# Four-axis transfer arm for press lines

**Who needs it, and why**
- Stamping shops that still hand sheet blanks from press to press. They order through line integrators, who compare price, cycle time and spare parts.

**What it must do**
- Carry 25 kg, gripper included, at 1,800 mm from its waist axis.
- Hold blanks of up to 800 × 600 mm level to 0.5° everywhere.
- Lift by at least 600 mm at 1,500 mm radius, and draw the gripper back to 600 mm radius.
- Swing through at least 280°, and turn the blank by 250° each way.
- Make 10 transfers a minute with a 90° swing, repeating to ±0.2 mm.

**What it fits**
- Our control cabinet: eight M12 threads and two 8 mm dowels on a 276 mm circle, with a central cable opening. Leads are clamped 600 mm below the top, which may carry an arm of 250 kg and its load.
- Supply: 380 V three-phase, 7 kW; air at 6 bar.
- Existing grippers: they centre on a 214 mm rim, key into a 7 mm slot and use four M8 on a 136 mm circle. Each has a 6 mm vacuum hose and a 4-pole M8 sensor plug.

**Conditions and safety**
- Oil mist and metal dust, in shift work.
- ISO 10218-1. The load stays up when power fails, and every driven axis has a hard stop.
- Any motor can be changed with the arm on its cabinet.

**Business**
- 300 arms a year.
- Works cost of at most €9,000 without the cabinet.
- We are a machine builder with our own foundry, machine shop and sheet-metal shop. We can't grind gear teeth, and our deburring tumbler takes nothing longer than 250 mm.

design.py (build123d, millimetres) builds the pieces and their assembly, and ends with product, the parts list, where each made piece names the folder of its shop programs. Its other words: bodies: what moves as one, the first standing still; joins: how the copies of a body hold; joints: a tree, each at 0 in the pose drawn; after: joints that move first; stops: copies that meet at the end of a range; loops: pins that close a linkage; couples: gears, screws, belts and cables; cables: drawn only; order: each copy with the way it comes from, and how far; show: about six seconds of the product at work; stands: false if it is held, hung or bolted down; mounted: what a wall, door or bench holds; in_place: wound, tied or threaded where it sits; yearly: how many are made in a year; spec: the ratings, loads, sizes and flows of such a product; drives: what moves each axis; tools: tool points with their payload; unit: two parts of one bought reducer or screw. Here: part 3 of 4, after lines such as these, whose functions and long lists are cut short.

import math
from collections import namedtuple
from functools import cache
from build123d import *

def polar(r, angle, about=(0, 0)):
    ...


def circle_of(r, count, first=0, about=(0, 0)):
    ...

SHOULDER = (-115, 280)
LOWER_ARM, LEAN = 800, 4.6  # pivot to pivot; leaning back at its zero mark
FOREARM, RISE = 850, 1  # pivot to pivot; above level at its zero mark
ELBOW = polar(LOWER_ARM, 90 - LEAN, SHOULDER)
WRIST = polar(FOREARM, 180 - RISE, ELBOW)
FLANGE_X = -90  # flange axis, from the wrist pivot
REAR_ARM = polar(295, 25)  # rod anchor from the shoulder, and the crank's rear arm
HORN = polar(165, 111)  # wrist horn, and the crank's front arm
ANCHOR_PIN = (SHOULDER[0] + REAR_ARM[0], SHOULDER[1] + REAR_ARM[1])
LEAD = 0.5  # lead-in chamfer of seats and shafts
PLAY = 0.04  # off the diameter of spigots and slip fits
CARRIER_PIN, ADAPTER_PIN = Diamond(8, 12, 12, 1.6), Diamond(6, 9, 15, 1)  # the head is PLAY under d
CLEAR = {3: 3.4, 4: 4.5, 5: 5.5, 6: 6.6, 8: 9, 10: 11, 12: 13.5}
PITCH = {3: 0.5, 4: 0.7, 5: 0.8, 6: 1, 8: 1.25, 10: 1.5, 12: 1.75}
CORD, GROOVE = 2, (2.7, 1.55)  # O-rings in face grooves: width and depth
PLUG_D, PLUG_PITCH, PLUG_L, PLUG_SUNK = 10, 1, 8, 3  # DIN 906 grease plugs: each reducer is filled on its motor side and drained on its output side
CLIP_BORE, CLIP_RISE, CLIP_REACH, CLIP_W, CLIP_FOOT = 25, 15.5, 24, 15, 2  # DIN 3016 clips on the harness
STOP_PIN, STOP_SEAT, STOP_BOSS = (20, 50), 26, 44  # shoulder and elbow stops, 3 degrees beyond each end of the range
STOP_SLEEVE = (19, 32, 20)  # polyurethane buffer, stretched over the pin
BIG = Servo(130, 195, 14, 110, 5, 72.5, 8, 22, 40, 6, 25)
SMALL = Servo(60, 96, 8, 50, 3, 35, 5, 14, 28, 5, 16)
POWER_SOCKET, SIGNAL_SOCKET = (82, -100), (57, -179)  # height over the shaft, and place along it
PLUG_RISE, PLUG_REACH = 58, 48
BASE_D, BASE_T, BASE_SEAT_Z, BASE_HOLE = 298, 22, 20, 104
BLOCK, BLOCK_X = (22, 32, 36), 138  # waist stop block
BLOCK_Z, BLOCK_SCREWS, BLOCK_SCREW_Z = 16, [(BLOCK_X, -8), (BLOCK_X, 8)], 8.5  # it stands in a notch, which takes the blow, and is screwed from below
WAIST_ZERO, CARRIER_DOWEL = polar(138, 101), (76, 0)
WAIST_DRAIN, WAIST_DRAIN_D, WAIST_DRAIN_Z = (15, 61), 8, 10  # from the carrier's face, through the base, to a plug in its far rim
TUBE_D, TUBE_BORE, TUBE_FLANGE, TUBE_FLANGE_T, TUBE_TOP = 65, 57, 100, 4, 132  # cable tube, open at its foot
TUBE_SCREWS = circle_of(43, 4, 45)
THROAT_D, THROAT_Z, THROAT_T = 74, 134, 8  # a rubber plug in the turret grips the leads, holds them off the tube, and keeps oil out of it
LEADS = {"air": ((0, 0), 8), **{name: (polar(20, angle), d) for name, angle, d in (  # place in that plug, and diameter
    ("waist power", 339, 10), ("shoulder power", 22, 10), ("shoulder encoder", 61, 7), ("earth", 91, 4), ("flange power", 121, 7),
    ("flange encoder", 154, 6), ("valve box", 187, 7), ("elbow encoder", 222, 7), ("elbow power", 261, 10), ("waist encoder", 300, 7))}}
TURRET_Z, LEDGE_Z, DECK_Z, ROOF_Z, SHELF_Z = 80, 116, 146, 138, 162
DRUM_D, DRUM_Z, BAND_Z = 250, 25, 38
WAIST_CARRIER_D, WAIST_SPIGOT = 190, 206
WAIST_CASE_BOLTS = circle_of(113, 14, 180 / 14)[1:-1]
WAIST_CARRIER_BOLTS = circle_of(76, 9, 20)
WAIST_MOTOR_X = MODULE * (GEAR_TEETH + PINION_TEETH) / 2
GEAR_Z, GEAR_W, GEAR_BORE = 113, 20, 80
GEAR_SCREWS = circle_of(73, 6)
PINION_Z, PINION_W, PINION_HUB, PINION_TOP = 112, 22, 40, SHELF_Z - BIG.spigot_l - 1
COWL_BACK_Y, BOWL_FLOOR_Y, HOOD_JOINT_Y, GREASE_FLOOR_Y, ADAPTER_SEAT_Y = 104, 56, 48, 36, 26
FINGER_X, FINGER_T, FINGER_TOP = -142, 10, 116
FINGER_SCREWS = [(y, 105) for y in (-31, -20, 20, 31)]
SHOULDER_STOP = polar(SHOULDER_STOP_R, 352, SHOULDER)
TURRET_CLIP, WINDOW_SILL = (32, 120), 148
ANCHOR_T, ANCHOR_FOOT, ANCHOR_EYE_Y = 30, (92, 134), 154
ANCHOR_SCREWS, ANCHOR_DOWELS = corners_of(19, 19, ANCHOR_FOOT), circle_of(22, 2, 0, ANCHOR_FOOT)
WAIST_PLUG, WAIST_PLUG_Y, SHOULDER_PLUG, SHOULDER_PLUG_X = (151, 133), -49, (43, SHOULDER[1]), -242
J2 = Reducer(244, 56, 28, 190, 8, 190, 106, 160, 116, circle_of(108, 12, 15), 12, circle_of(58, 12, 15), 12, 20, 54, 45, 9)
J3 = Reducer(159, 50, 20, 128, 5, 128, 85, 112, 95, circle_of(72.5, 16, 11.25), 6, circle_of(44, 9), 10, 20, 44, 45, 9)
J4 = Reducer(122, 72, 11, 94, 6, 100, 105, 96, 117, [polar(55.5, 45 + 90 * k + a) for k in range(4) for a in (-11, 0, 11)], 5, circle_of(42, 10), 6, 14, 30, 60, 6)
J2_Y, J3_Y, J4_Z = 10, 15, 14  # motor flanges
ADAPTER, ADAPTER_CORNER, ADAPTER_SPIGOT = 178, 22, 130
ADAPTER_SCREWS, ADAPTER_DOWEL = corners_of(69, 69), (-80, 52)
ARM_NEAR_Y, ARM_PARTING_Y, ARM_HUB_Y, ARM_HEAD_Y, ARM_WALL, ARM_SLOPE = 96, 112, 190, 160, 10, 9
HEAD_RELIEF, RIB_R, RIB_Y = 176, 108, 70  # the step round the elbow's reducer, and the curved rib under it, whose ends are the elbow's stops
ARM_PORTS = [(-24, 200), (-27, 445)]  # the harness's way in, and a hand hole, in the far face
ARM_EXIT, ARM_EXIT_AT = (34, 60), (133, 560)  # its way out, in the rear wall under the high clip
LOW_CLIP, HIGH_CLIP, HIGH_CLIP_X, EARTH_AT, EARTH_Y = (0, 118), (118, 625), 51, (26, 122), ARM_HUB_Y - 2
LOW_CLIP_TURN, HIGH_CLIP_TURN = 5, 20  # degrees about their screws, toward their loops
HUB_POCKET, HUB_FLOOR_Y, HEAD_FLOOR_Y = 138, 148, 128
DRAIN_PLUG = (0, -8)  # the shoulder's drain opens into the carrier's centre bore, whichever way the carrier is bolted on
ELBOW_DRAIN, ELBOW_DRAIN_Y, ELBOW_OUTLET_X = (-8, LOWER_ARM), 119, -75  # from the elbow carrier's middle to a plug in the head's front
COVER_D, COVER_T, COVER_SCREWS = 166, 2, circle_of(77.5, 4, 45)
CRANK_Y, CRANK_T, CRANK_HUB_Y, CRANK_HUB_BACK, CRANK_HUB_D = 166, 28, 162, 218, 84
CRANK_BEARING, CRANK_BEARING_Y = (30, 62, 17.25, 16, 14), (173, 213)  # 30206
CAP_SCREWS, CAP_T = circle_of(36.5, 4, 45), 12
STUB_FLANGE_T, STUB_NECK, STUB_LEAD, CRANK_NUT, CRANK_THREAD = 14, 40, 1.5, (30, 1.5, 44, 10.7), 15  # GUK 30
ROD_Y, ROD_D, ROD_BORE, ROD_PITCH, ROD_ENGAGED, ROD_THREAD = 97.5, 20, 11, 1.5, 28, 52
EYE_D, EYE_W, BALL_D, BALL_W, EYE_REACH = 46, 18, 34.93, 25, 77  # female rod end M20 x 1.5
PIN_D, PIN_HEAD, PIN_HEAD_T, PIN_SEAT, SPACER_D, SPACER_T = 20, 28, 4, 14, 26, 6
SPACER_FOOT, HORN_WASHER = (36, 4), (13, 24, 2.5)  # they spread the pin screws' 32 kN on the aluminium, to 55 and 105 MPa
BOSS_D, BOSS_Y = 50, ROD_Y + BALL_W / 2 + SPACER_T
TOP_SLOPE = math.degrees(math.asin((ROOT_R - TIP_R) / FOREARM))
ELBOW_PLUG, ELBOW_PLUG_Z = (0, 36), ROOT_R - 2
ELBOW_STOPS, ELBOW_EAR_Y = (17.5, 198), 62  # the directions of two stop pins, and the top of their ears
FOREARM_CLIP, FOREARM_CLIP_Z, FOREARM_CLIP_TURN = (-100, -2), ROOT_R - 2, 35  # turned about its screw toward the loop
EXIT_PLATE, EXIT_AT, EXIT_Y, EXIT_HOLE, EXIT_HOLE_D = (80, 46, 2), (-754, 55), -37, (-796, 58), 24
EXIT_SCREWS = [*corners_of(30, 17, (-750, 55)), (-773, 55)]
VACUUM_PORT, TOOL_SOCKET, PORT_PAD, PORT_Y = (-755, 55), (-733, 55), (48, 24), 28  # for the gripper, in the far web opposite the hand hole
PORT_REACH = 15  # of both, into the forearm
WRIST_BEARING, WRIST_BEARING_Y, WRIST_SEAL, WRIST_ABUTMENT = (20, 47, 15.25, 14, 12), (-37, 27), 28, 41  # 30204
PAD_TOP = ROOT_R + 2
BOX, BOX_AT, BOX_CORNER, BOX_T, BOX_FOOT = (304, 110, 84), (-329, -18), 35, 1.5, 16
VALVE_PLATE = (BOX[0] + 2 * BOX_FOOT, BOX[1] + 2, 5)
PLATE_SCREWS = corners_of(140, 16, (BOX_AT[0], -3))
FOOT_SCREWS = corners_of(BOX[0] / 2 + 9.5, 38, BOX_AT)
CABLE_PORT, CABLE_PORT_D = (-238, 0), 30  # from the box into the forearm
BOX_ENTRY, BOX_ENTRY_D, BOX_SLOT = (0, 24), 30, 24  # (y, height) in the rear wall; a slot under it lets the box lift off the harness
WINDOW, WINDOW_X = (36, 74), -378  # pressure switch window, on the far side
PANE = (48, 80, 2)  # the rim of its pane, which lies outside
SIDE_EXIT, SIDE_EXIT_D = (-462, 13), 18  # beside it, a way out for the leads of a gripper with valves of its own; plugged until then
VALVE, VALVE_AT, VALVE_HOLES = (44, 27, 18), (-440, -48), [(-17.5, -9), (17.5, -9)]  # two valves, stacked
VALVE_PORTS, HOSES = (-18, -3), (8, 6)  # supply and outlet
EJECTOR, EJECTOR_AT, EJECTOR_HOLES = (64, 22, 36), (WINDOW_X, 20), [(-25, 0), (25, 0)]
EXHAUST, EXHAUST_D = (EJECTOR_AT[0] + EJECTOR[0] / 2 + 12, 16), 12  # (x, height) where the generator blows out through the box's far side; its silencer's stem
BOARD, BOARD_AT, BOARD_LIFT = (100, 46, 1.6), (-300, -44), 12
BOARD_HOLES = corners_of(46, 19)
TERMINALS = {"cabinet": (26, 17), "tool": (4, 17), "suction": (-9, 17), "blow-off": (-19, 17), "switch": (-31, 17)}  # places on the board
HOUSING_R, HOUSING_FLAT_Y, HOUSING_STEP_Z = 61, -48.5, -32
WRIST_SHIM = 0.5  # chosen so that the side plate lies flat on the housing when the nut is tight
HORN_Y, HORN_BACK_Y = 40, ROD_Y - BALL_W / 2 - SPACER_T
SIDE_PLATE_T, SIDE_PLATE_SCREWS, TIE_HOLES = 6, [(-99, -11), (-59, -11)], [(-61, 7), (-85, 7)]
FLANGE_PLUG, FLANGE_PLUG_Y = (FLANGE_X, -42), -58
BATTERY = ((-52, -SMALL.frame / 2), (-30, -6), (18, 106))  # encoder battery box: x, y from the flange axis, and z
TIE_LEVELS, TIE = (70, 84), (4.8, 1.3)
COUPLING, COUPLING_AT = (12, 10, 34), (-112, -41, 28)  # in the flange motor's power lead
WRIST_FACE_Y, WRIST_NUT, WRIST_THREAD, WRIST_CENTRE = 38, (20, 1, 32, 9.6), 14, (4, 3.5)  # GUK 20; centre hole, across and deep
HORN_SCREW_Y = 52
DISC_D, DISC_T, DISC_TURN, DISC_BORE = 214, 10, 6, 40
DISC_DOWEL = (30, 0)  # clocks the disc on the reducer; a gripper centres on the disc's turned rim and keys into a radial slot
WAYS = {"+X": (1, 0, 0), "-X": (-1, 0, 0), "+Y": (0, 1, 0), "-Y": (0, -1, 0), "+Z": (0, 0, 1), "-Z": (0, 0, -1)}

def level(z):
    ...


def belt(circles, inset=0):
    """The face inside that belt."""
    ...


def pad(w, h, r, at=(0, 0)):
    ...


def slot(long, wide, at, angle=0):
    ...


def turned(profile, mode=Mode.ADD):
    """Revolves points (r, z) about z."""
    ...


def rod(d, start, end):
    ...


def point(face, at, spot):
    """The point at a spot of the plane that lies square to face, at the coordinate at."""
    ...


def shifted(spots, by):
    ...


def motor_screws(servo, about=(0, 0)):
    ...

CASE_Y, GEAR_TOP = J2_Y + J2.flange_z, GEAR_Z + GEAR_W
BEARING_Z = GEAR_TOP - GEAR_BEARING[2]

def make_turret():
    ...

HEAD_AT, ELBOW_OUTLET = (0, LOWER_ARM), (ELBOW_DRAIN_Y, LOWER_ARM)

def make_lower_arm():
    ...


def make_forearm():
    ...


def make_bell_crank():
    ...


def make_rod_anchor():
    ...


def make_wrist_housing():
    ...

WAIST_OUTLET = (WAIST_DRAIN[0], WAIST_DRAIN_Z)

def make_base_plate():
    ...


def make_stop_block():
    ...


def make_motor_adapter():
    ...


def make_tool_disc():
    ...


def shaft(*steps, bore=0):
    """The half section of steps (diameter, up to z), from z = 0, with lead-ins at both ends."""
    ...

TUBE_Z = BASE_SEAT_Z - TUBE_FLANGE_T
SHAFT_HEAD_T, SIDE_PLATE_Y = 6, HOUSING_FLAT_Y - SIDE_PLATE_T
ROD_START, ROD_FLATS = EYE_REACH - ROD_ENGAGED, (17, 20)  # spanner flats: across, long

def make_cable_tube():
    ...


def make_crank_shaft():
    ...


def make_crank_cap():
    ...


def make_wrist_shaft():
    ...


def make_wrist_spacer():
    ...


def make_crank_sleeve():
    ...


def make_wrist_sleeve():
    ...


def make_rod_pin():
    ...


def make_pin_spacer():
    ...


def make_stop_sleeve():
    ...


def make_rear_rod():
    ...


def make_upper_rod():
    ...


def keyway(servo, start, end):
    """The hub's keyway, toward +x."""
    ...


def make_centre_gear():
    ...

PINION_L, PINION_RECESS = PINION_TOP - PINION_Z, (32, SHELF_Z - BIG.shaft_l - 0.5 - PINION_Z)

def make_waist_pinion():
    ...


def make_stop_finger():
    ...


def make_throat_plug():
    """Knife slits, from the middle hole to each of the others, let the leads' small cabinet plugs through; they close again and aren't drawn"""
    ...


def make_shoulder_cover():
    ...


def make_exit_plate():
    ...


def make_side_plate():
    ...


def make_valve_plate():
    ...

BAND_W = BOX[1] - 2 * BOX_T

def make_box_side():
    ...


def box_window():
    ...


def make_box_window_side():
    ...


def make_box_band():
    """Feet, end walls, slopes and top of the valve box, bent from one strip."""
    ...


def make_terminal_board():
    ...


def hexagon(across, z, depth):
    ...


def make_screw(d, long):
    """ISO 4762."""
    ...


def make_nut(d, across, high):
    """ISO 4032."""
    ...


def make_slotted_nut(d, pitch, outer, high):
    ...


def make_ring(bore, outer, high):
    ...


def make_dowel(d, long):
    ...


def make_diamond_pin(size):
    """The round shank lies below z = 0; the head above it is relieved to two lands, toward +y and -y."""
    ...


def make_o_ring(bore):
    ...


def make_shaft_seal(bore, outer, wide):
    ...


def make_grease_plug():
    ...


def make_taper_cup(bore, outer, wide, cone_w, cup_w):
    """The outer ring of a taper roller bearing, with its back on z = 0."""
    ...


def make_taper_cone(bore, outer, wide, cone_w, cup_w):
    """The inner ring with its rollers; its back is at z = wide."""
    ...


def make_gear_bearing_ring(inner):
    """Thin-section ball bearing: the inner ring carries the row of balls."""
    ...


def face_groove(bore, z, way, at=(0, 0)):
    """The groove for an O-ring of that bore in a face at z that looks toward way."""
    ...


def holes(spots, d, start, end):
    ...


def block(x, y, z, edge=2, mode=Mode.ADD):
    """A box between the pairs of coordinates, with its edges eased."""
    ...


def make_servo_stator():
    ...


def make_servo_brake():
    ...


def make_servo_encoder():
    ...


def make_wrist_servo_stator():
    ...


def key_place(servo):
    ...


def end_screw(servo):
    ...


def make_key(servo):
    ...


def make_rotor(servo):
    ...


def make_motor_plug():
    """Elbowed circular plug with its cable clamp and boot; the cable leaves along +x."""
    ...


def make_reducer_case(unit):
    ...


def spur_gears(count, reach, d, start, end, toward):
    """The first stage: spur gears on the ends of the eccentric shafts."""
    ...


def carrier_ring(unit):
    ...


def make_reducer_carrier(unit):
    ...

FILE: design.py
def make_input_gear(unit, servo):
    start, floor, end = servo.spigot_l + 1, servo.shaft_l + 0.5, unit.gear_z + unit.gear_t + 1
    sleeve, hole = servo.shaft / 2 + 6, CLEAR[end_screw(servo)] / 2
    with BuildPart() as gear:
        turned([(servo.shaft / 2, start), (sleeve, start), (sleeve, floor + 3), (unit.sun / 2, floor + 3), (unit.sun / 2, end), (hole, end), (hole, floor), (servo.shaft / 2, floor)])
        add(keyway(servo, start, floor), mode=Mode.SUBTRACT)
    return gear.part


WAIST_SCREW_Z, SUN_Z, SUN_D = 56, 70, 80

def make_waist_case():
    r, spigot = WAIST_CARRIER_D / 2 + 0.03, (WAIST_SPIGOT - PLAY) / 2
    with BuildPart() as case:
        turned([(r, BAND_Z), (DRUM_D / 2, BAND_Z), (DRUM_D / 2, TURRET_Z - 1), (DRUM_D / 2 - 1, TURRET_Z), (spigot, TURRET_Z), (spigot, TURRET_Z + 4.5), (spigot - LEAD, TURRET_Z + 5), (r, TURRET_Z + 5), (r, 68), (r - 5, 68), (r - 5, 48), (r, 48)])
        holes(WAIST_CASE_BOLTS, CLEAR[10], BAND_Z, TURRET_Z)
        holes(WAIST_CASE_BOLTS, 17.5, BAND_Z, WAIST_SCREW_Z)
        face_groove(WAIST_SPIGOT + 2, TURRET_Z, 1)
    return case.part


def make_waist_seal_ring():
    with BuildPart() as ring:
        turned([(WAIST_CARRIER_D / 2 + 0.03, DRUM_Z), (DRUM_D / 2 - 1, DRUM_Z), (DRUM_D / 2, DRUM_Z + 1), (DRUM_D / 2, BAND_Z), (WAIST_CARRIER_D / 2 + 0.03, BAND_Z)])
        holes(WAIST_CASE_BOLTS, 17.5, DRUM_Z, BAND_Z)
    return ring.part


def make_waist_carrier():
    r, top = (WAIST_CARRIER_D - PLAY) / 2, TURRET_Z + 8
    with BuildPart() as carrier:
        turned([(TUBE_D / 2, BASE_SEAT_Z), (r - LEAD, BASE_SEAT_Z), (r, BASE_SEAT_Z + LEAD), (r, 47.95), (r - 5, 47.95), (r - 5, 68.05), (r, 68.05), (r, top), (SUN_D / 2 + 0.03, top), (SUN_D / 2 + 0.03, SUN_Z - 0.05), (TUBE_D / 2, SUN_Z - 0.05)])
        spur_gears(3, SUN_D / 2 + 27.2, 54, top + 2, top + 10, top - 1)
        holes(WAIST_CARRIER_BOLTS, 12, BASE_SEAT_Z, BASE_SEAT_Z + 22)
        holes(TUBE_SCREWS, 5, BASE_SEAT_Z, BASE_SEAT_Z + 12)
        face_groove(TUBE_D + 5, BASE_SEAT_Z, -1)
        holes([CARRIER_DOWEL], CARRIER_PIN.d, BASE_SEAT_Z, BASE_SEAT_Z + CARRIER_PIN.head + 1)
        holes([WAIST_DRAIN], WAIST_DRAIN_D, BASE_SEAT_Z, 47)  # the drain from the lower main bearing
        add(rod(6, (*WAIST_DRAIN, 43), (WAIST_DRAIN[0], r, 43)), mode=Mode.SUBTRACT)
        face_groove(WAIST_DRAIN_D + 2, BASE_SEAT_Z, -1, WAIST_DRAIN)
    return carrier.part


def make_waist_sun():
    r, under = (GEAR_BORE - PLAY) / 2, GEAR_Z - 12
    with BuildPart() as sun:
        turned([(TUBE_D / 2 + 1, SUN_Z), (SUN_D / 2, SUN_Z), (SUN_D / 2, under), (80, under), (80, GEAR_Z), (r, GEAR_Z), (r, GEAR_Z + 4.5), (r - LEAD, GEAR_Z + 5), (TUBE_D / 2 + 1, GEAR_Z + 5)])
        holes(GEAR_SCREWS, 6, GEAR_Z, under)
    return sun.part


@cache
def make_rod_end():
    """Female rod end M20 x 1.5: the bore runs along y, the shank points to -z."""
    with BuildPart() as eye:
        Cylinder(EYE_D / 2, EYE_W, rotation=(90, 0, 0))
        fillet(eye.edges().filter_by(GeomType.CIRCLE), 2.7)
        turned([(0, -EYE_REACH), (13.75, -EYE_REACH), (13.75, -32), (8, -19), (0, -19)])
        add(hexagon(30, -EYE_REACH, 10))
        holes([(0, 0)], ROD_D, -EYE_REACH, -EYE_REACH + 33)
        with Locations((0, EYE_W / 2, 0), (0, -EYE_W / 2, 0)):
            Cylinder(19, 1.8, rotation=(90, 0, 0), mode=Mode.SUBTRACT)
        Sphere(BALL_D / 2 + 0.03, rotation=(90, 0, 0), mode=Mode.SUBTRACT)
    return eye.part


@cache
def make_rod_end_ball():
    with BuildPart() as ball:
        Sphere(BALL_D / 2, rotation=(90, 0, 0))
        Box(BALL_D + 1, BALL_W, BALL_D + 1, mode=Mode.INTERSECT)
        Cylinder(PIN_D / 2, BALL_W, rotation=(90, 0, 0), mode=Mode.SUBTRACT)
    return ball.part


@cache
def make_rod_end_boot():
    """Rubber ring, pressed into the recess in an eye's face; it wipes the ball."""
    with BuildPart() as boot:
        turned([(15.75, 0), (19, 0), (19, 1.5), (14.5, 4.3), (12.6, 4.3)])
    return boot.part


def make_vacuum_port():
    """Bulkhead coupling with a push-in collet at each end; its thread points to -z."""
    hose = HOSES[1] / 2
    with BuildPart() as port:
        add(hexagon(14, 0, 4))
        turned([(0, -PORT_REACH), (5, -PORT_REACH), (5, -12), (6, -12), (6, 0), (5.5, 0), (5.5, 10), (4, 10), (4, 11), (5, 11), (5, 12), (0, 12)])
        turned([(0, -PORT_REACH), (hose, -PORT_REACH), (hose, -3), (hose - 1, -3), (hose - 1, 0), (hose, 0), (hose, 12), (0, 12)], mode=Mode.SUBTRACT)
    return port.part


def make_tool_socket():
    """M8 sensor socket, IEC 61076-2-104; its thread points to -z."""
    with BuildPart() as socket:
        add(hexagon(12, 0, 3))
        turned([(0, -PORT_REACH), (3, -PORT_REACH), (3, -12), (5, -12), (5, 0), (0, 0)])
        turned([(2.7, 3), (4, 3), (4, -4), (2.7, -4)], mode=Mode.SUBTRACT)
        holes(circle_of(1.75, 4, 45), 1, 3, -3)
    return socket.part


def make_lead_coupling():
    wide, thick, long = COUPLING
    with BuildPart() as coupling:
        block((-wide / 2, wide / 2), (-thick / 2, thick / 2), (0, 0.6 * long), 0.6)
        block((1 - wide / 2, wide / 2 - 1), (1 - thick / 2, thick / 2 - 1), (0.5 * long, long), 0.6)
        block((-2, 2), (-thick / 2 - 2, 0), (0.4 * long, 0.85 * long), 0.5)  # latch
    return coupling.part


def make_valve():
    """Stacking solenoid valve: body with two push-in ports toward +y, pilot, coil and plug."""
    long, tall, thick = VALVE
    with BuildPart() as valve:
        block((-long / 2 - 5, long / 2 + 12), (-tall / 2, tall / 2), (0, thick), 1)
        block((long / 2 + 10, long / 2 + 38), (-tall / 2, tall / 2 + 25), (0.5, thick - 0.5), 1)
        holes(VALVE_HOLES, 3.3, 0, thick)
        add([rod(13, (x, 0, thick / 2), (x, tall / 2 + 4, thick / 2)) for x in VALVE_PORTS])
        add([rod(d, (x, tall / 2 + 4, thick / 2), (x, tall / 2 - 8, thick / 2)) for x, d in zip(VALVE_PORTS, HOSES)], mode=Mode.SUBTRACT)
    return valve.part


def make_port_plug():
    with BuildPart() as plug:
        turned(shaft((HOSES[0] + PLAY, 12), (12, 16)))
    return plug.part


EJECTOR_PORTS = [*[((-EJECTOR[0] / 2 - 4, 0, (k + 0.5) * VALVE[2]), (1, 0, 0)) for k in range(2)], ((14, -EJECTOR[1] / 2 - 4, 12), (0, 1, 0))]  # suction air, blow-off air, vacuum


def make_ejector():
    """Vacuum generator with its exhaust elbow, and the pressure switch on top, both facing +y."""
    long, wide, high = EJECTOR
    with BuildPart() as ejector:
        block((-long / 2, long / 2), (-wide / 2, wide / 2), (0, high), 1)
        x, z = EXHAUST[0] - EJECTOR_AT[0], EXHAUST[1]
        add([rod(16, (long / 2 - 1, 0, z), (x, 0, z)), rod(18, (x, -9, z), (x, wide / 2 + 1, z))])
        add(rod(EXHAUST_D, (x, 2, z), (x, wide / 2 + 1, z)), mode=Mode.SUBTRACT)
        block((-15, 15), (-wide / 2, wide / 2 + 3), (high - 1, high + 36), 1.5)
        block((-11, 11), (wide / 2 + 2, wide / 2 + 4), (high + 15, high + 32), 0, Mode.SUBTRACT)
        for mouth, inward in EJECTOR_PORTS:
            add(rod(11, mouth, Vector(mouth) + Vector(inward) * 6))
            add(rod(HOSES[1], mouth, Vector(mouth) + Vector(inward) * 7), mode=Mode.SUBTRACT)
        holes(EJECTOR_HOLES, CLEAR[4], 0, high)
    return ejector.part


def make_battery_box():
    with BuildPart() as box:
        block(*BATTERY, 1.5)
        x, (near, _), (low, high) = sum(BATTERY[0]) / 2, *BATTERY[1:]
        add([rod(5, (x, near, z), (x, near + 2, z)) for z in (low + 14, high - 14)], mode=Mode.SUBTRACT)
    return box.part


@cache
def make_cable_tie():
    """Drawn tight round the wrist servo, its leads and the battery box."""
    half, (front, _), (near, far) = SMALL.frame / 2, *BATTERY[:2]
    corners = [(half - 1, 19, 1.4), (19, half - 1, 1.4), (-19, half - 1, 1.4), (-37, 21, 4), (front + 1.5, far - 1.5, 1.5), (front + 1.5, near + 1.5, 1.5), (-20, -47, 4), (20, -44, 5), (31, -35, 5)]
    with BuildPart() as tie:
        extrude(belt(corners, -TIE[1]), TIE[0], dir=(0, 0, 1))
        block((34, 40), (-24, -17), (-1, TIE[0] + 1), 0.5)
        extrude(level(-1) * belt(corners), TIE[0] + 2, dir=(0, 0, 1), mode=Mode.SUBTRACT)
    return tie.part


TIED_AT = (-76, SIDE_PLATE_Y - 7.5)


def make_bundle_tie():
    """Through the side plate's two holes, and round the wrapped leads."""
    (rear, _), (front, _) = TIE_HOLES
    corners = [(rear - 1.5, HOUSING_FLAT_Y, 0.01), (front + 1.5, HOUSING_FLAT_Y, 0.01), (*TIED_AT, TIED_AT[0] - front - 1.5), (rear - 2.5, SIDE_PLATE_Y - 1.5, 1)]
    with BuildPart() as tie:
        extrude(level(-1.25) * belt(corners, -1), 2.5, dir=(0, 0, 1))
        block((rear - 6, rear - 1), (SIDE_PLATE_Y - 9, SIDE_PLATE_Y - 3), (-2.2, 2.2), 0.5)
        extrude(level(-3) * belt(corners), 6, dir=(0, 0, 1), mode=Mode.SUBTRACT)
    return tie.part


@cache
def make_harness_clip():
    """Rubber-lined steel clip: its screw stands at the origin, and the harness runs along y."""
    with BuildPart() as clip:
        add(rod(2 * CLIP_RISE, (CLIP_REACH, -CLIP_W / 2, CLIP_RISE), (CLIP_REACH, CLIP_W / 2, CLIP_RISE)))
        extrude(belt(slot(CLIP_REACH + CLIP_W - 3, CLIP_W - 3, (CLIP_REACH / 2, 0))), CLIP_FOOT)
        add(rod(CLIP_BORE, (CLIP_REACH, -CLIP_W, CLIP_RISE), (CLIP_REACH, CLIP_W, CLIP_RISE)), mode=Mode.SUBTRACT)
        holes([(0, 0)], 6.4, 0, CLIP_FOOT)
    return clip.part


RING_TERMINAL_HOLE = 5.3  # hole in the ring
RING_TERMINAL_B = 9.5  # ring's outer diameter
RING_TERMINAL_T = 0.8  # ring thickness
RING_TERMINAL_F = 7.3  # from the stud's axis to the sleeve
RING_TERMINAL_H = 10.5  # sleeve length
RING_TERMINAL_BARREL = 4.0  # barrel's outer diameter; its bore is BARREL - 2 T
RING_TERMINAL_BARRELL = 4.8  # barrel length
RING_TERMINAL_SLEEVE = 4.9  # sleeve diameter before crimping


def make_ring_terminal_terminal():
    with BuildPart() as terminal:
        with BuildSketch():
            Circle(RING_TERMINAL_B / 2)
            with Locations((RING_TERMINAL_F / 2 - 0.1, 0)):
                Rectangle(RING_TERMINAL_F - 0.2, 0.85 * RING_TERMINAL_BARREL)  # the neck, which runs into the barrel
            Circle(RING_TERMINAL_HOLE / 2, mode=Mode.SUBTRACT)
        extrude(amount=RING_TERMINAL_T)
        with BuildSketch(Plane.YZ.offset(RING_TERMINAL_F - 0.8)):
            with Locations((0, RING_TERMINAL_BARREL / 2)):
                Circle(RING_TERMINAL_BARREL / 2)
                Circle(RING_TERMINAL_BARREL / 2 - RING_TERMINAL_T, mode=Mode.SUBTRACT)
        extrude(amount=RING_TERMINAL_BARRELL)
    return terminal.part


def make_ring_terminal_sleeve():
    with BuildPart() as sleeve:
        with BuildSketch(Plane.YZ.offset(RING_TERMINAL_F)):
            with Locations((0, RING_TERMINAL_BARREL / 2)):
                Circle(RING_TERMINAL_SLEEVE / 2)
                Circle(RING_TERMINAL_BARREL / 2 + 0.03, mode=Mode.SUBTRACT)
        extrude(amount=RING_TERMINAL_H)
        fillet(sleeve.edges().filter_by(GeomType.CIRCLE).group_by(Axis.X)[-1].sort_by(SortBy.RADIUS)[-1], 0.2)
    return sleeve.part


def make_grommet(hole, panel, lip=2):
    """A lip of half the hole makes it a blind plug."""
    r = hole / 2
    with BuildPart() as grommet:
        turned([(r - lip, -2), (r + 1.5, -2), (r + 1.5, 0), (r, 0), (r, panel), (r + 3, panel), (r + 3, panel + 2), (r - lip, panel + 2)])
    return grommet.part


def make_window_pane():
    """Pressed into the valve box's window and glued there, with its rim outside."""
    with BuildPart() as pane:
        extrude(box_window(), BOX_T, dir=(0, 0, 1))
        extrude(belt(pad(*PANE[:2], 6, (WINDOW_X - BOX_AT[0], 4 + WINDOW[1] / 2))), -PANE[2])
    return pane.part


def make_entry_grommet():
    """The harness's grommet, with a tail toward -y that fills the slot in the valve box's rear wall. It is slit, to go round the harness; the slit isn't drawn."""
    with BuildPart() as grommet:
        add(make_grommet(BOX_ENTRY_D, BOX_T))
        block((-BOX_SLOT / 2, BOX_SLOT / 2), (-BOX_ENTRY[1], -8), (-2, BOX_T + 2), 0)
        add(rod(BOX_ENTRY_D - 4, (0, 0, -3), (0, 0, BOX_T + 3)), mode=Mode.SUBTRACT)
    return grommet.part


def make_silencer():
    """Its stem points to -z, through the box's wall into the generator's elbow."""
    with BuildPart() as silencer:
        turned([(0, -16), (EXHAUST_D / 2, -16), (EXHAUST_D / 2, 0), (10, 0), (10, 20), (0, 20)])
    return silencer.part


# ======================================================================== Assembly
def frame(origin, z_dir, x_dir=None):
    return Location(Plane(origin, x_dir=x_dir or ((0, 1, 0) if abs(z_dir[0]) == 1 else (1, 0, 0)), z_dir=z_dir))


def pivot(spot, angle=0, y=0):
    """A link's frame at a spot of the side view, turned anticlockwise in it."""
    return Location((spot[0], y, spot[1]), (0, -angle, 0))


def on(face, at, spots):
    """Places on a face, with z pointing out of it."""
    return [frame(point(face, at, spot), WAYS[face]) for spot in spots]


def at_y(face, y, spot=(0, 0)):
    return on(face, y, [spot])[0]


def radial(spot, z=0):
    """A place with x pointing away from the z axis."""
    return frame((*spot, z), (0, 0, 1), (*spot, 0))


ARM = pivot(SHOULDER, -LEAN)
FORE = pivot(ELBOW, TOP_SLOPE - RISE)
CRANK, HAND = pivot(ELBOW), pivot(WRIST)
REAR_ROD, UPPER_ROD = pivot(ANCHOR_PIN, -LEAN, ROD_Y), pivot(shifted([HORN], ELBOW)[0], 90 - RISE, ROD_Y)
MOTORS = [frame((WAIST_MOTOR_X, 0, SHELF_Z), (0, 0, -1), (0, -1, 0)), frame((SHOULDER[0], J2_Y, SHOULDER[1]), (0, 1, 0), (0, 0, 1)), FORE * frame((0, J3_Y, 0), (0, 1, 0), (-1, 0, 0))]
WRIST_MOTOR = HAND * frame((FLANGE_X, 0, J4_Z), (0, 0, -1), (0, -1, 0))
SHAFTS = [MOTORS[0] * Rot(0, 0, -90), *MOTORS[1:]]  # the waist pinion's keyway and first tooth point to the rear
PLUGS = [motor * frame((x, 0, z), (1, 0, 0), (0, 1, 0)) for motor in MOTORS for x, z in (POWER_SOCKET, SIGNAL_SOCKET)]
J2_CASE, J2_CARRIER = at_y("+Y", J2_Y, SHOULDER), ARM * at_y("+Y", J2_Y)
J3_CASE, J3_CARRIER = FORE * at_y("+Y", J3_Y), ARM * at_y("+Y", J3_Y, HEAD_AT)
J4_CASE = HAND * frame((FLANGE_X, 0, J4_Z), (0, 0, -1))
J4_CARRIER, DISC = J4_CASE * Rot(0, 0, -DISC_TURN), HAND * Pos(FLANGE_X, 0, J4_Z - J4.out_z - DISC_T) * Rot(0, 0, DISC_TURN)
PLATE_Z = PAD_TOP + VALVE_PLATE[2]
VALVE_BOX = FORE * Pos(*BOX_AT, PLATE_Z)
NEAR_PIN_Y, FAR_PIN_Y = ROD_Y - BALL_W / 2 - PIN_HEAD_T, ROD_Y + BALL_W / 2 + PIN_HEAD_T
PIN_SPOTS = [ANCHOR_PIN, *shifted([REAR_ARM, HORN], ELBOW), *shifted([HORN], WRIST)]
RODS = [(REAR_ROD, LOWER_ARM), (UPPER_ROD, FOREARM)]
CRANK_BEARINGS = [CRANK * at_y("-Y", CRANK_BEARING_Y[0] + CRANK_BEARING[2]), CRANK * at_y("+Y", CRANK_BEARING_Y[1] - CRANK_BEARING[2])]
WRIST_BEARINGS = [HAND * at_y("-Y", WRIST_BEARING_Y[0] + WRIST_BEARING[2]), HAND * at_y("+Y", WRIST_BEARING_Y[1] - WRIST_BEARING[2])]
CLIPS = [frame((*TURRET_CLIP, WINDOW_SILL), (0, 0, 1), (-1, 0, 0)), ARM * frame(point("+Y", ARM_HUB_Y, LOW_CLIP), (0, 1, 0), (-1, 0, 0)) * Rot(0, 0, LOW_CLIP_TURN),
         ARM * frame((HIGH_CLIP_X, *HIGH_CLIP), (1, 0, 0), (0, 1, 0)) * Rot(0, 0, HIGH_CLIP_TURN), FORE * frame((*FOREARM_CLIP, FOREARM_CLIP_Z), (0, 0, 1), (*polar(1, 270 - FOREARM_CLIP_TURN), 0))]
EARTH = ARM * frame(point("+Y", EARTH_Y + 1, EARTH_AT), (0, 1, 0), (0, 0, -1))
OUTLETS = [at_y("+Y", BASE_D / 2 - PLUG_SUNK, WAIST_OUTLET), ARM * on("-X", ELBOW_OUTLET_X + PLUG_SUNK, [ELBOW_OUTLET])[0], J4_CARRIER * Pos(0, 0, J4.out_z + 3)]
STOPS = [at_y("+Y", COWL_BACK_Y, SHOULDER_STOP), *[FORE * at_y("+Y", ELBOW_EAR_Y, polar(RIB_R, angle)) for angle in ELBOW_STOPS]]
SUNK = GROOVE[1] / 2
UNDER, UP_Z = Rot(180, 0, 0), lambda z: Pos(0, 0, z)

if __name__ == "__main__":
    rotor, plug, pin, spacer, bush, sleeve = make_rotor(BIG), make_motor_plug(), make_rod_pin(), make_pin_spacer(), make_wrist_spacer(), make_stop_sleeve()
    assembly = Compound(children=[
        # Base and waist
        Location() * make_base_plate(),  # Base plate-1
        Pos(BLOCK_X, 0, BLOCK_Z) * make_stop_block(),  # Stop block-1
        *[p * make_screw(8, 25) for p in on("-Z", BLOCK_SCREW_Z, BLOCK_SCREWS)],  # Stop block screw
        radial(CARRIER_DOWEL, BASE_SEAT_Z) * make_diamond_pin(CARRIER_PIN),  # Carrier dowel-1
        Location() * make_waist_carrier(),  # Waist reducer carrier-1
        Location() * make_waist_case(),  # Waist reducer case-1
        Location() * make_waist_seal_ring(),  # Waist reducer seal ring-1
        Location() * make_waist_sun(),  # Waist reducer sun gear-1
        UP_Z(TURRET_Z - SUNK) * make_o_ring(WAIST_SPIGOT + 2),  # Waist case O-ring-1
        UP_Z(BASE_SEAT_Z + SUNK) * make_o_ring(TUBE_D + 5),  # Tube O-ring-1
        Pos(*WAIST_DRAIN, BASE_SEAT_Z + SUNK) * make_o_ring(WAIST_DRAIN_D + 2),  # Drain O-ring-1
        *[p * make_screw(12, 25) for p in on("-Z", 12.5, WAIST_CARRIER_BOLTS)],  # Waist carrier screw
        *[p * make_screw(10, 40) for p in on("-Z", WAIST_SCREW_Z, WAIST_CASE_BOLTS)],  # Waist case screw
        UP_Z(TUBE_Z) * make_cable_tube(),  # Cable tube-1
        *[p * make_screw(5, 14) for p in on("-Z", TUBE_Z, TUBE_SCREWS)],  # Tube screw
        UP_Z(THROAT_Z) * make_throat_plug(),  # Throat plug-1
        UP_Z(GEAR_Z) * make_centre_gear(),  # Centre gear-1
        *[p * make_screw(6, 25) for p in on("+Z", GEAR_TOP - 6.5, GEAR_SCREWS)],  # Centre gear screw
        UP_Z(BEARING_Z) * make_gear_bearing_ring(True),  # Gear bearing inner ring-1
        UP_Z(BEARING_Z) * make_gear_bearing_ring(False),  # Gear bearing outer ring-1
        UP_Z(BEARING_Z + 10) * UNDER * make_shaft_seal(TUBE_D, TUBE_D + 20, 10),  # Tube seal-1
        Pos(WAIST_MOTOR_X, 0, PINION_Z) * make_waist_pinion(),  # Waist pinion-1
        Pos(WAIST_MOTOR_X, 0, PINION_Z + PINION_RECESS[1] - 2) * make_ring(6.4, 30, 2),  # Pinion washer-1
        Pos(WAIST_MOTOR_X, 0, PINION_Z + PINION_RECESS[1] - 2) * UNDER * make_screw(6, 16),  # Pinion screw-1
        # Turret
        Location() * make_turret(),  # Turret-1
        frame((FINGER_X - FINGER_T, 0, 0), (1, 0, 0)) * make_stop_finger(),  # Stop finger-1
        *[p * make_screw(6, 20) for p in on("-X", FINGER_X - FINGER_T, FINGER_SCREWS)],  # Finger screw
        *[p * make_grease_plug() for p in (*on("-Y", WAIST_PLUG_Y, [WAIST_PLUG]), *on("-X", SHOULDER_PLUG_X, [SHOULDER_PLUG]), ARM * at_y("+Y", HUB_FLOOR_Y, DRAIN_PLUG), FORE * Pos(*ELBOW_PLUG, ELBOW_PLUG_Z), HAND * at_y("-Y", FLANGE_PLUG_Y, FLANGE_PLUG), *OUTLETS)],  # Grease plug
        *[p * UP_Z(-STOP_SEAT) * make_dowel(*STOP_PIN) for p in STOPS],  # Stop pin
        *[p * UP_Z(STOP_PIN[1] - STOP_SEAT - STOP_SLEEVE[2] - LEAD) * sleeve for p in STOPS],  # Stop sleeve
        *[p * make_harness_clip() for p in CLIPS],  # Harness clip
        *[p * UP_Z(CLIP_FOOT) * make_screw(6, 10) for p in CLIPS],  # Clip screw
        at_y("-Y", J2_Y, SHOULDER) * make_motor_adapter(),  # Motor adapter-1
        at_y("+Y", ADAPTER_SEAT_Y + SUNK, SHOULDER) * make_o_ring(ADAPTER_SPIGOT),  # Adapter O-ring-1
        *[p * make_screw(10, 30) for p in on("-Y", J2_Y, shifted(ADAPTER_SCREWS, SHOULDER))],  # Adapter screw
        at_y("-Y", ADAPTER_SEAT_Y, SHOULDER) * radial(ADAPTER_DOWEL) * make_diamond_pin(ADAPTER_PIN),  # Adapter dowel-1
        Location() * make_rod_anchor(),  # Rod anchor-1
        *[p * make_screw(10, 45) for p in on("+Y", BOSS_Y + ANCHOR_T, ANCHOR_SCREWS)],  # Anchor screw
        *[p * make_dowel(8, 20) for p in on("+Y", BOSS_Y - 11, ANCHOR_DOWELS)],  # Anchor dowel
        # The three large servos: waist, shoulder, elbow
        *[p * make_servo_stator() for p in MOTORS],  # Servo stator
        *[p * make_servo_brake() for p in MOTORS],  # Servo brake
        *[p * make_servo_encoder() for p in MOTORS],  # Servo encoder
        *[p * rotor for p in SHAFTS],  # Servo rotor
        *[p * Location(key_place(BIG)) * make_key(BIG) for p in SHAFTS],  # Servo key
        *[p * UP_Z(-SUNK) * make_o_ring(BIG.spigot + 4) for p in MOTORS],  # Servo O-ring
        *[m * p * make_screw(8, 25) for m in MOTORS[:2] for p in on("-Z", -BIG.flange, motor_screws(BIG))],  # Servo screw
        *[MOTORS[2] * p * make_screw(8, 30) for p in on("-Z", -BIG.flange, motor_screws(BIG))],  # Elbow servo screw
        *[p * plug for p in PLUGS],  # Motor plug
        # Shoulder
        J2_CASE * make_reducer_case(J2),  # Shoulder reducer case-1
        J2_CARRIER * make_reducer_carrier(J2),  # Shoulder reducer carrier-1
        SHAFTS[1] * make_input_gear(J2, BIG),  # Shoulder input gear-1
        *[p * UP_Z(J2.gear_z + J2.gear_t + 1) * make_screw(6, 30) for p in SHAFTS[1:]],  # Input gear screw
        J2_CASE * UP_Z(J2.flange_z + SUNK) * make_o_ring(J2.spigot + 4),  # Shoulder case O-ring-1
        J2_CASE * UP_Z(J2.out_z - SUNK) * make_o_ring(carrier_ring(J2)),  # Shoulder carrier O-ring-1
        *[J2_CASE * p * make_screw(12, 40) for p in on("+Z", J2.flange_z + J2.flange_t, J2.bolts)],  # Shoulder case screw
        *[ARM * p * make_screw(12, 40) for p in on("+Y", HUB_FLOOR_Y, J2.out_bolts)],  # Shoulder carrier screw
        ARM * make_lower_arm(),  # Lower arm-1
        ARM * at_y("+Y", ARM_HUB_Y) * make_shoulder_cover(),  # Shoulder cover-1
        *[ARM * p * make_screw(5, 10) for p in on("+Y", ARM_HUB_Y + COVER_T, COVER_SCREWS)],  # Cover screw
        EARTH * UP_Z(-1) * make_ring(5.3, 10, 1),  # Earth washer-1
        EARTH * make_ring_terminal_terminal(),  # Earth terminal-1
        EARTH * make_ring_terminal_sleeve(),  # Earth terminal sleeve-1
        EARTH * UP_Z(RING_TERMINAL_T) * make_ring(5.3, 10, 0.5),  # Earth spring washer-1
        EARTH * UP_Z(RING_TERMINAL_T + 0.5) * make_screw(5, 10),  # Earth screw-1
        # Elbow
        J3_CASE * make_reducer_case(J3),  # Elbow reducer case-1
        J3_CARRIER * make_reducer_carrier(J3),  # Elbow reducer carrier-1
        SHAFTS[2] * make_input_gear(J3, BIG),  # Elbow input gear-1
        J3_CASE * UP_Z(J3.flange_z + SUNK) * make_o_ring(J3.spigot + 4),  # Elbow case O-ring-1
        J3_CASE * UP_Z(J3.out_z - SUNK) * make_o_ring(carrier_ring(J3)),  # Elbow carrier O-ring-1
        *[J3_CASE * p * make_screw(6, 35) for p in on("+Z", J3.flange_z + J3.flange_t, J3.bolts)],  # Elbow case screw
        *[ARM * p * make_screw(10, 50) for p in on("+Y", HEAD_FLOOR_Y + STUB_FLANGE_T, shifted(J3.out_bolts, HEAD_AT))],  # Elbow carrier screw
        # Forearm and valve box
        FORE * make_forearm(),  # Forearm-1
        FORE * at_y("-Y", EXIT_Y) * make_exit_plate(),  # Exit plate-1
        *[FORE * p * make_screw(4, 8) for p in on("-Y", EXIT_Y - EXIT_PLATE[2], EXIT_SCREWS)],  # Exit plate screw
        FORE * at_y("+Y", PORT_Y, VACUUM_PORT) * make_vacuum_port(),  # Vacuum port-1
        FORE * at_y("+Y", PORT_Y, TOOL_SOCKET) * make_tool_socket(),  # Tool socket-1
        FORE * UP_Z(PAD_TOP) * make_valve_plate(),  # Valve plate-1
        *[FORE * p * make_screw(5, 14) for p in on("+Z", PLATE_Z, PLATE_SCREWS)],  # Valve plate screw
        FORE * Pos(*VALVE_AT, PLATE_Z) * make_valve(),  # Solenoid valve-1
        FORE * Pos(*VALVE_AT, PLATE_Z + VALVE[2]) * make_valve(),  # Blow-off valve-1
        FORE * at_y("+Y", VALVE_AT[1] + VALVE[1] / 2 - 8, (VALVE_AT[0] + VALVE_PORTS[0], PLATE_Z + VALVE[2] / 2)) * make_port_plug(),  # Port plug-1
        *[FORE * p * make_screw(3, 40) for p in on("+Z", PLATE_Z + 2 * VALVE[2], shifted(VALVE_HOLES, VALVE_AT))],  # Valve screw
        FORE * Pos(*EJECTOR_AT, PLATE_Z) * make_ejector(),  # Vacuum generator-1
        *[FORE * p * make_screw(4, 40) for p in on("+Z", PLATE_Z + EJECTOR[2], shifted(EJECTOR_HOLES, EJECTOR_AT))],  # Generator screw
        *[FORE * p * make_ring(3, 4.2, BOARD_LIFT) for p in on("+Z", PAD_TOP, shifted(BOARD_HOLES, BOARD_AT))],  # Stand-off
        FORE * Pos(*BOARD_AT, PAD_TOP + BOARD_LIFT) * make_terminal_board(),  # Terminal board-1
        *[FORE * p * make_screw(3, 6) for p in on("+Z", PAD_TOP + BOARD_LIFT + BOARD[2], shifted(BOARD_HOLES, BOARD_AT))],  # Board screw
        VALVE_BOX * make_box_band(),  # Box band-1
        VALVE_BOX * at_y("-Y", -BAND_W / 2) * make_box_side(),  # Box side-1
        VALVE_BOX * at_y("-Y", BOX[1] / 2) * make_box_window_side(),  # Box window side-1
        VALVE_BOX * frame((BOX[0] / 2 - BOX_T, BOX_ENTRY[0] - BOX_AT[1], BOX_ENTRY[1]), (1, 0, 0)) * make_entry_grommet(),  # Grommet-1
        VALVE_BOX * at_y("-Y", BOX[1] / 2) * make_window_pane(),  # Window pane-1
        VALVE_BOX * at_y("+Y", BOX[1] / 2 - BOX_T, (SIDE_EXIT[0] - BOX_AT[0], SIDE_EXIT[1])) * make_grommet(SIDE_EXIT_D, BOX_T, SIDE_EXIT_D / 2),  # Side plug-1
        VALVE_BOX * at_y("+Y", BOX[1] / 2 - BOX_T, (EXHAUST[0] - BOX_AT[0], EXHAUST[1])) * make_grommet(EXHAUST_D + 4, BOX_T),  # Exhaust grommet-1
        VALVE_BOX * at_y("+Y", BOX[1] / 2 + 2, (EXHAUST[0] - BOX_AT[0], EXHAUST[1])) * make_silencer(),  # Silencer-1

        FORE * Pos(*CABLE_PORT, PAD_TOP) * make_grommet(CABLE_PORT_D, VALVE_PLATE[2]),  # Port grommet-1
        *[FORE * p * make_screw(4, 6) for p in on("+Z", PLATE_Z + BOX_T, FOOT_SCREWS)],  # Box screw
        # Bell crank
        ARM * at_y("+Y", HEAD_FLOOR_Y, HEAD_AT) * make_crank_shaft(),  # Crank shaft-1
        CRANK * make_bell_crank(),  # Bell crank-1
        *[p * make_taper_cup(*CRANK_BEARING) for p in CRANK_BEARINGS],  # Crank bearing cup
        *[p * make_taper_cone(*CRANK_BEARING) for p in CRANK_BEARINGS],  # Crank bearing cone
        CRANK * at_y("+Y", CRANK_BEARING_Y[0] + CRANK_BEARING[3]) * make_crank_sleeve(),  # Crank sleeve-1
        CRANK * at_y("+Y", CRANK_HUB_Y + 0.5) * make_shaft_seal(STUB_NECK, CRANK_BEARING[1], 7),  # Crank seal-1
        CRANK * at_y("+Y", CRANK_BEARING_Y[1]) * make_slotted_nut(*CRANK_NUT),  # Crank nut-1
        CRANK * at_y("-Y", CRANK_HUB_BACK + CAP_T) * make_crank_cap(),  # Crank cap-1
        *[CRANK * p * make_screw(4, 20) for p in on("+Y", CRANK_HUB_BACK + CAP_T, CAP_SCREWS)],  # Cap screw
        # Levelling rods
        REAR_ROD * UP_Z(ROD_START) * make_rear_rod(),  # Rear rod-1
        UPPER_ROD * UP_Z(ROD_START) * make_upper_rod(),  # Upper rod-1
        *[p * Rot(0, 180, 0) * make_rod_end() for p, long in RODS],  # Rod end
        *[p * UP_Z(long) * make_rod_end() for p, long in RODS],  # Left-hand rod end
        *[p * make_rod_end_ball() for p, long in RODS],  # Rod end ball
        *[p * UP_Z(long) * make_rod_end_ball() for p, long in RODS],  # Left-hand rod end ball
        *[p * UP_Z(z) * at_y(face, y) * make_rod_end_boot() for p, long in RODS for z in (0, long) for face, y in (("-Y", 0.9 - EYE_W / 2), ("+Y", EYE_W / 2 - 0.9))],  # Rod end boot
        *[p * UP_Z(EYE_REACH) * make_nut(ROD_D, 30, 18) for p, long in RODS],  # Rod nut
        *[p * UP_Z(long - EYE_REACH - 18) * make_nut(ROD_D, 30, 18) for p, long in RODS],  # Left-hand rod nut
        *[p * pin for p in (*on("+Y", NEAR_PIN_Y, PIN_SPOTS[:3]), *on("-Y", FAR_PIN_Y, PIN_SPOTS[3:]))],  # Rod pin
        *[p * spacer for p in (*on("-Y", BOSS_Y, PIN_SPOTS[:3]), *on("+Y", HORN_BACK_Y, PIN_SPOTS[3:]))],  # Pin spacer
        *[p * make_screw(12, 70) for p in on("-Y", NEAR_PIN_Y, PIN_SPOTS[:3])],  # Pin screw
        at_y("-Y", HORN_SCREW_Y, PIN_SPOTS[3]) * make_ring(*HORN_WASHER),  # Horn washer-1
        at_y("-Y", HORN_SCREW_Y - HORN_WASHER[2], PIN_SPOTS[3]) * make_screw(12, 80),  # Horn screw-1
        at_y("+Y", FAR_PIN_Y, PIN_SPOTS[3]) * make_nut(12, 18, 10.8),  # Horn nut-1
        # Wrist
        HAND * make_wrist_housing(),  # Wrist housing-1
        HAND * at_y("-Y", HORN_BACK_Y + SHAFT_HEAD_T) * make_wrist_shaft(),  # Wrist shaft-1
        *[HAND * at_y("+Y", y) * bush for y in (HOUSING_FLAT_Y + WRIST_SHIM, WRIST_BEARING_Y[1])],  # Wrist spacer
        HAND * at_y("+Y", HOUSING_FLAT_Y) * make_ring(WRIST_BEARING[0] + 0.1, WRIST_SEAL, WRIST_SHIM),  # Wrist shim-1
        *[p * make_taper_cup(*WRIST_BEARING) for p in WRIST_BEARINGS],  # Wrist bearing cup
        *[p * make_taper_cone(*WRIST_BEARING) for p in WRIST_BEARINGS],  # Wrist bearing cone
        HAND * at_y("+Y", WRIST_BEARING_Y[0] + WRIST_BEARING[3]) * make_wrist_sleeve(),  # Wrist sleeve-1
        *[p * UP_Z(WRIST_BEARING[2] + 7.5) * UNDER * make_shaft_seal(WRIST_SEAL, WRIST_BEARING[1], 7) for p in WRIST_BEARINGS],  # Wrist seal
        HAND * at_y("-Y", HOUSING_FLAT_Y) * make_side_plate(),  # Side plate-1
        *[HAND * p * make_screw(5, 16) for p in on("-Y", SIDE_PLATE_Y, SIDE_PLATE_SCREWS)],  # Side plate screw
        HAND * at_y("-Y", SIDE_PLATE_Y) * make_slotted_nut(*WRIST_NUT),  # Wrist nut-1
        WRIST_MOTOR * make_wrist_servo_stator(),  # Wrist servo stator-1
        WRIST_MOTOR * make_rotor(SMALL),  # Wrist servo rotor-1
        WRIST_MOTOR * Location(key_place(SMALL)) * make_key(SMALL),  # Wrist servo key-1
        WRIST_MOTOR * UP_Z(-SUNK) * make_o_ring(SMALL.spigot + 2),  # Wrist servo O-ring-1
        *[WRIST_MOTOR * p * make_screw(5, 20) for p in on("-Z", -SMALL.flange, motor_screws(SMALL))],  # Wrist servo screw
        HAND * Pos(FLANGE_X, 0, 0) * make_battery_box(),  # Encoder battery-1
        *[HAND * Pos(FLANGE_X, 0, z) * make_cable_tie() for z in TIE_LEVELS],  # Cable tie
        HAND * Pos(*COUPLING_AT) * make_lead_coupling(),  # Lead coupling-1
        HAND * UP_Z(TIE_HOLES[0][1]) * make_bundle_tie(),  # Bundle tie-1
        WRIST_MOTOR * make_input_gear(J4, SMALL),  # Flange input gear-1
        WRIST_MOTOR * UP_Z(J4.gear_z + J4.gear_t + 1) * make_screw(5, 50),  # Flange gear screw-1
        J4_CASE * make_reducer_case(J4),  # Flange reducer case-1
        J4_CARRIER * make_reducer_carrier(J4),  # Flange reducer carrier-1
        J4_CASE * UP_Z(J4.flange_z + SUNK) * make_o_ring(J4.spigot + 4),  # Flange case O-ring-1
        *[J4_CASE * p * make_screw(5, 20) for p in on("+Z", J4.flange_z + J4.flange_t, J4.bolts)],  # Flange case screw
        DISC * Pos(*DISC_DOWEL, DISC_T - 5) * make_dowel(5, 12),  # Disc dowel-1
        DISC * make_tool_disc(),  # Tool disc-1
        *[DISC * p * make_screw(6, 12) for p in on("-Z", 6.5, J4.out_bolts)],  # Disc screw
    ])


# ======================================================================== The product
BLUE, WHITE, BLACK = "#7db9e8 paint", "#f0f0f0 paint", "#1c1c1e paint"
X, Y, Z, DOWN, NEAR, FRONT = [1, 0, 0], [0, 1, 0], [0, 0, 1], [0, 0, -1], [0, -1, 0], [-1, 0, 0]


def c(name, *numbers):
    """Copies of a piece: the first, those numbered, or those of a range."""
    return [f"{name}-{k}" for n in numbers or (1,) for k in (n if isinstance(n, range) else (n,))]


def every(name):
    return c(name, range(1, SCREWS[name][2] + 1))


def made(name, material, finish, **more):
    return {name: {"folder": name.lower().replace(" ", "_"), "material": material, "finish": finish, **more}}


def unit(name, finish, grams, material="steel", **more):
    return {"bought": name, "finish": finish, "material": material, "grams": grams, **more}


def threads(spots, d, start, end, pitch=None, male=False, **more):
    return [{"male": male, "d": d, "pitch": pitch or PITCH[d], "from": [*spot, start], "to": [*spot, end], **more} for spot in spots]


def where(place, *xyz):
    return [round(v, 3) for v in (place * Pos(*xyz)).position]


def way(place, *xyz):
    return [round(a - b, 6) for a, b in zip((place * Pos(*xyz)).position, place.position)]


def put(copies, side_from=None, travel=60):
    return {"put": copies, "from": side_from, "travel": travel} if side_from else {"put": copies}


def group(name, *steps):
    return {"group": name, "steps": list(steps)}


def course(*points):
    """Points (body, place) or (body, place, heading); a heading that is left out follows the neighbours."""
    out = []
    for k, (body, at, *heading) in enumerate(points):
        before, here, after = (Vector(points[n][1]) for n in (max(k - 1, 0), k, min(k + 1, len(points) - 1)))
        free = sum(((b - a).normalized() for a, b in ((before, here), (here, after)) if a != b), Vector())
        out.append((body, here, Vector(heading[0] if heading else free).normalized()))
    return out


def beside(points, r, angle):
    """The course of one lead in a bundle, r from its middle."""
    out, across, last = [], Vector(*polar(1, angle), 0), Vector(Z)
    for body, at, heading in points:
        across, last = across - (last + heading) * across.dot(heading) / (1 + last.dot(heading)), heading
        out.append((body, at + across * r, heading))
    return out


def cable(d, finish, *points):
    return {"d": d, "finish": finish, "through": [[body, [round(v, 2) for v in at], [round(v, 3) for v in heading]] for body, at, heading in course(*points)]}


def along(body, place, *points):
    return [(body, where(place, *p[:3]), *([way(place, *p[3])] if p[3:] else [])) for p in points]


def lead(name, *points, finish=None):
    """A lead from the cabinet: up through the base, the tube and its hole in the throat plug, and on by those points."""
    spot, d = LEADS[name]
    return cable(d, finish or CABLE, ("base", (*spot, 0), Z), ("turret", (*spot, THROAT_Z + THROAT_T), Z), *points)


def in_clip(body, k, sense):
    return along(body, CLIPS[k], (CLIP_REACH, 0, CLIP_RISE, (0, sense, 0)))[0]


def at_ejector(k, sense):
    mouth, inward = EJECTOR_PORTS[k]
    return along("forearm", FORE * Pos(*EJECTOR_AT, PLATE_Z), (*mouth, [sense * v for v in inward]))[0]


def into_plug(body, k):
    return (body, where(PLUGS[k], PLUG_REACH + 30, 0, PLUG_RISE), way(PLUGS[k], -1, 0, 0))


def terminal(name, heading):
    return along("forearm", FORE, (*shifted([TERMINALS[name]], BOARD_AT)[0], PAD_TOP + BOARD_LIFT + BOARD[2] + 5, heading))[0]


SCREWS = {  # size, length, count; class 10.9 (the finger's 12.9), torqued, with medium threadlocker; the pin screws and the horn screw to 70 N m
    "Stop block screw": (8, 25, 2), "Waist carrier screw": (12, 25, 9), "Waist case screw": (10, 40, 12), "Tube screw": (5, 14, 4), "Centre gear screw": (6, 25, 6), "Pinion screw": (6, 16, 1),
    "Finger screw": (6, 20, 4), "Adapter screw": (10, 30, 4), "Anchor screw": (10, 45, 4), "Servo screw": (8, 25, 8), "Elbow servo screw": (8, 30, 4), "Input gear screw": (6, 30, 2),
    "Shoulder case screw": (12, 40, 12), "Shoulder carrier screw": (12, 40, 12), "Cover screw": (5, 10, 4), "Elbow case screw": (6, 35, 16), "Elbow carrier screw": (10, 50, 9),
    "Exit plate screw": (4, 8, 5), "Valve plate screw": (5, 14, 4), "Valve screw": (3, 40, 2), "Generator screw": (4, 40, 2), "Board screw": (3, 6, 4), "Box screw": (4, 6, 4), "Cap screw": (4, 20, 4),
    "Clip screw": (6, 10, 4), "Earth screw": (5, 10, 1),
    "Pin screw": (12, 70, 3), "Horn screw": (12, 80, 1), "Side plate screw": (5, 16, 2), "Wrist servo screw": (5, 20, 4), "Flange gear screw": (5, 50, 1), "Flange case screw": (5, 20, 12), "Disc screw": (6, 12, 10)}
O_RINGS = {"Waist case": WAIST_SPIGOT + 2, "Tube": TUBE_D + 5, "Servo": BIG.spigot + 4, "Shoulder case": J2.spigot + 4, "Shoulder carrier": carrier_ring(J2), "Elbow case": J3.spigot + 4, "Elbow carrier": carrier_ring(J3), "Flange case": J4.spigot + 4,
           "Adapter": ADAPTER_SPIGOT, "Wrist servo": SMALL.spigot + 2, "Drain": WAIST_DRAIN_D + 2}
SERVO = "AC servo motor, 130 frame, 380 V, 1.8 kW, 11.5 N m, 28.7 N m peak, 3000 rpm, with shaft oil seal, 24 V 16 N m spring-applied brake and 23-bit absolute encoder"
WRIST_SERVO = "AC servo motor, 60 frame, 220 V, 400 W, 1.27 N m, 4.4 N m peak, 6000 rpm, with shaft oil seal and 23-bit absolute encoder"
# The waist's main bearings carry a tilting moment of 3260 N m at most: full reach, full swing and the shoulder's peak torque together
RV1, RV2 = "hollow cycloidal reducer size 120C, 36.75 to 1, 1176 N m, with main bearings for 3920 N m", "cycloidal reducer size 110E, 111 to 1, 1078 N m, with main bearings"
RV3, RV4 = "cycloidal reducer size 42N, 105 to 1, 412 N m, with main bearings", "cycloidal reducer size 6E, 79 to 1, 58 N m, with main bearings"
ROD_END = "lined rod end SI20, bore 20, tapped M20 x 1.5 {}-hand"
BEARING_30206, BEARING_30204 = "taper roller bearing 30206, 30 x 62 x 17.25", "taper roller bearing 30204, 20 x 47 x 15.25"
THIN_BEARING, RING_TERMINAL = "deep groove ball bearing 61820 C3, 100 x 125 x 13", "crimp ring terminal M5, blue, 1.5-2.5 mm2"
O = [(0, 0)]


def socket_thread(x, z):
    return [{"male": True, "d": 28, "pitch": 1.5, "from": [x, 0, z], "to": [x + 9, 0, z]}]


def rod_threads(centres):
    long = centres - 2 * ROD_START
    return threads(O, ROD_D, ROD_THREAD, 0, ROD_PITCH, True) + threads(O, ROD_D, long - ROD_THREAD, long, ROD_PITCH, True, hand="left")


def servo(k):
    return c("Servo stator", k) + c("Servo brake", k) + c("Servo encoder", k)


def eye(k, left=False):
    name = "Left-hand rod end" if left else "Rod end"
    return c(name, k) + c(name + " ball", k)


def bearing(name, k):
    return c(name + " bearing cup", k) + c(name + " bearing cone", k)


def motor_steps(k, name, gear, screw, *between):
    """A large servo with its key, gear and O-ring, built on the bench."""
    out, across = way(SHAFTS[k - 1], 0, 0, 1), way(SHAFTS[k - 1], 1, 0, 0)
    return group(name, put(servo(k) + c("Servo rotor", k)), put(c("Servo key", k), across, 15), put(c("Servo O-ring", k), out), put(c(gear), out), *[put(piece, out) for piece in between], put(screw, out))


def rod_steps(k, name):
    up = way(RODS[k - 1][0], 0, 0, 1)
    down = [-v for v in up]
    return group(name, put(c(name.capitalize())), put(c("Rod nut", k), down), put(eye(k), down), put(c("Left-hand rod nut", k), up), put(eye(k, True), up),
                 put(c("Rod end boot", 4 * k - 3, 4 * k - 1), NEAR, 20), put(c("Rod end boot", 4 * k - 2, 4 * k), Y, 20))


def pin_steps(k, spacer_from):
    return [put(c("Pin spacer", k), spacer_from), put(c("Rod pin", k), NEAR if k < 4 else Y)] + [put(c("Pin screw", k), NEAR, 90)] * (k < 4)


TOP = way(FORE, 0, 0, 1)
CABLE, SLEEVE, HOSE, EARTH_LEAD = "black rubber", "#9a9ca3 plastic", "#2a6fd0 plastic", "#8fb82a plastic"
# The harness: up the waist tube, out of the turret's far side, round the shoulder, up the lower arm and over the elbow to the valve box.
# Each loop hangs free between two clips, and is long enough for its joint's whole range; its points are given to the nearest link
SHOULDER_LOOP = course(in_clip("turret", 0, -1), ("turret", (-52, 210, 148), (-0.9, 0.35, -0.15)), ("turret", (-138, 224, 184), (-0.62, 0, 0.78)), in_clip("lower arm", 1, 1))
# The elbow's loop, 590 mm between its clips, crosses the rods' plane under the rear stop pin, out of the crank pin's way, and lies low round the motor
ELBOW_LOOP = course(in_clip("lower arm", 2, 1), ("forearm", (73, -35, 1134), (-0.49, -0.68, 0.54)), ("forearm", (-42, -79, 1181), (-1, 0.12, 0)), in_clip("forearm", 3, -1))
HARNESS = course(
    ("turret", (0, 56, 176), Y), *SHOULDER_LOOP,
    *along("lower arm", ARM, (ARM_PORTS[0][0], 184, ARM_PORTS[0][1] + 4, (0, -0.62, 0.78)), (-22, 142, 290, (0, -0.12, 1)), (-37, 128, 465, (0.05, 0, 1)), (33, ARM_EXIT_AT[0] + 2, ARM_EXIT_AT[1], (0.75, 0.25, 0.6))),
    *ELBOW_LOOP, *along("forearm", FORE, (BOX_AT[0] + BOX[0] / 2, BOX_ENTRY[0], PLATE_Z + BOX_ENTRY[1], FRONT)))
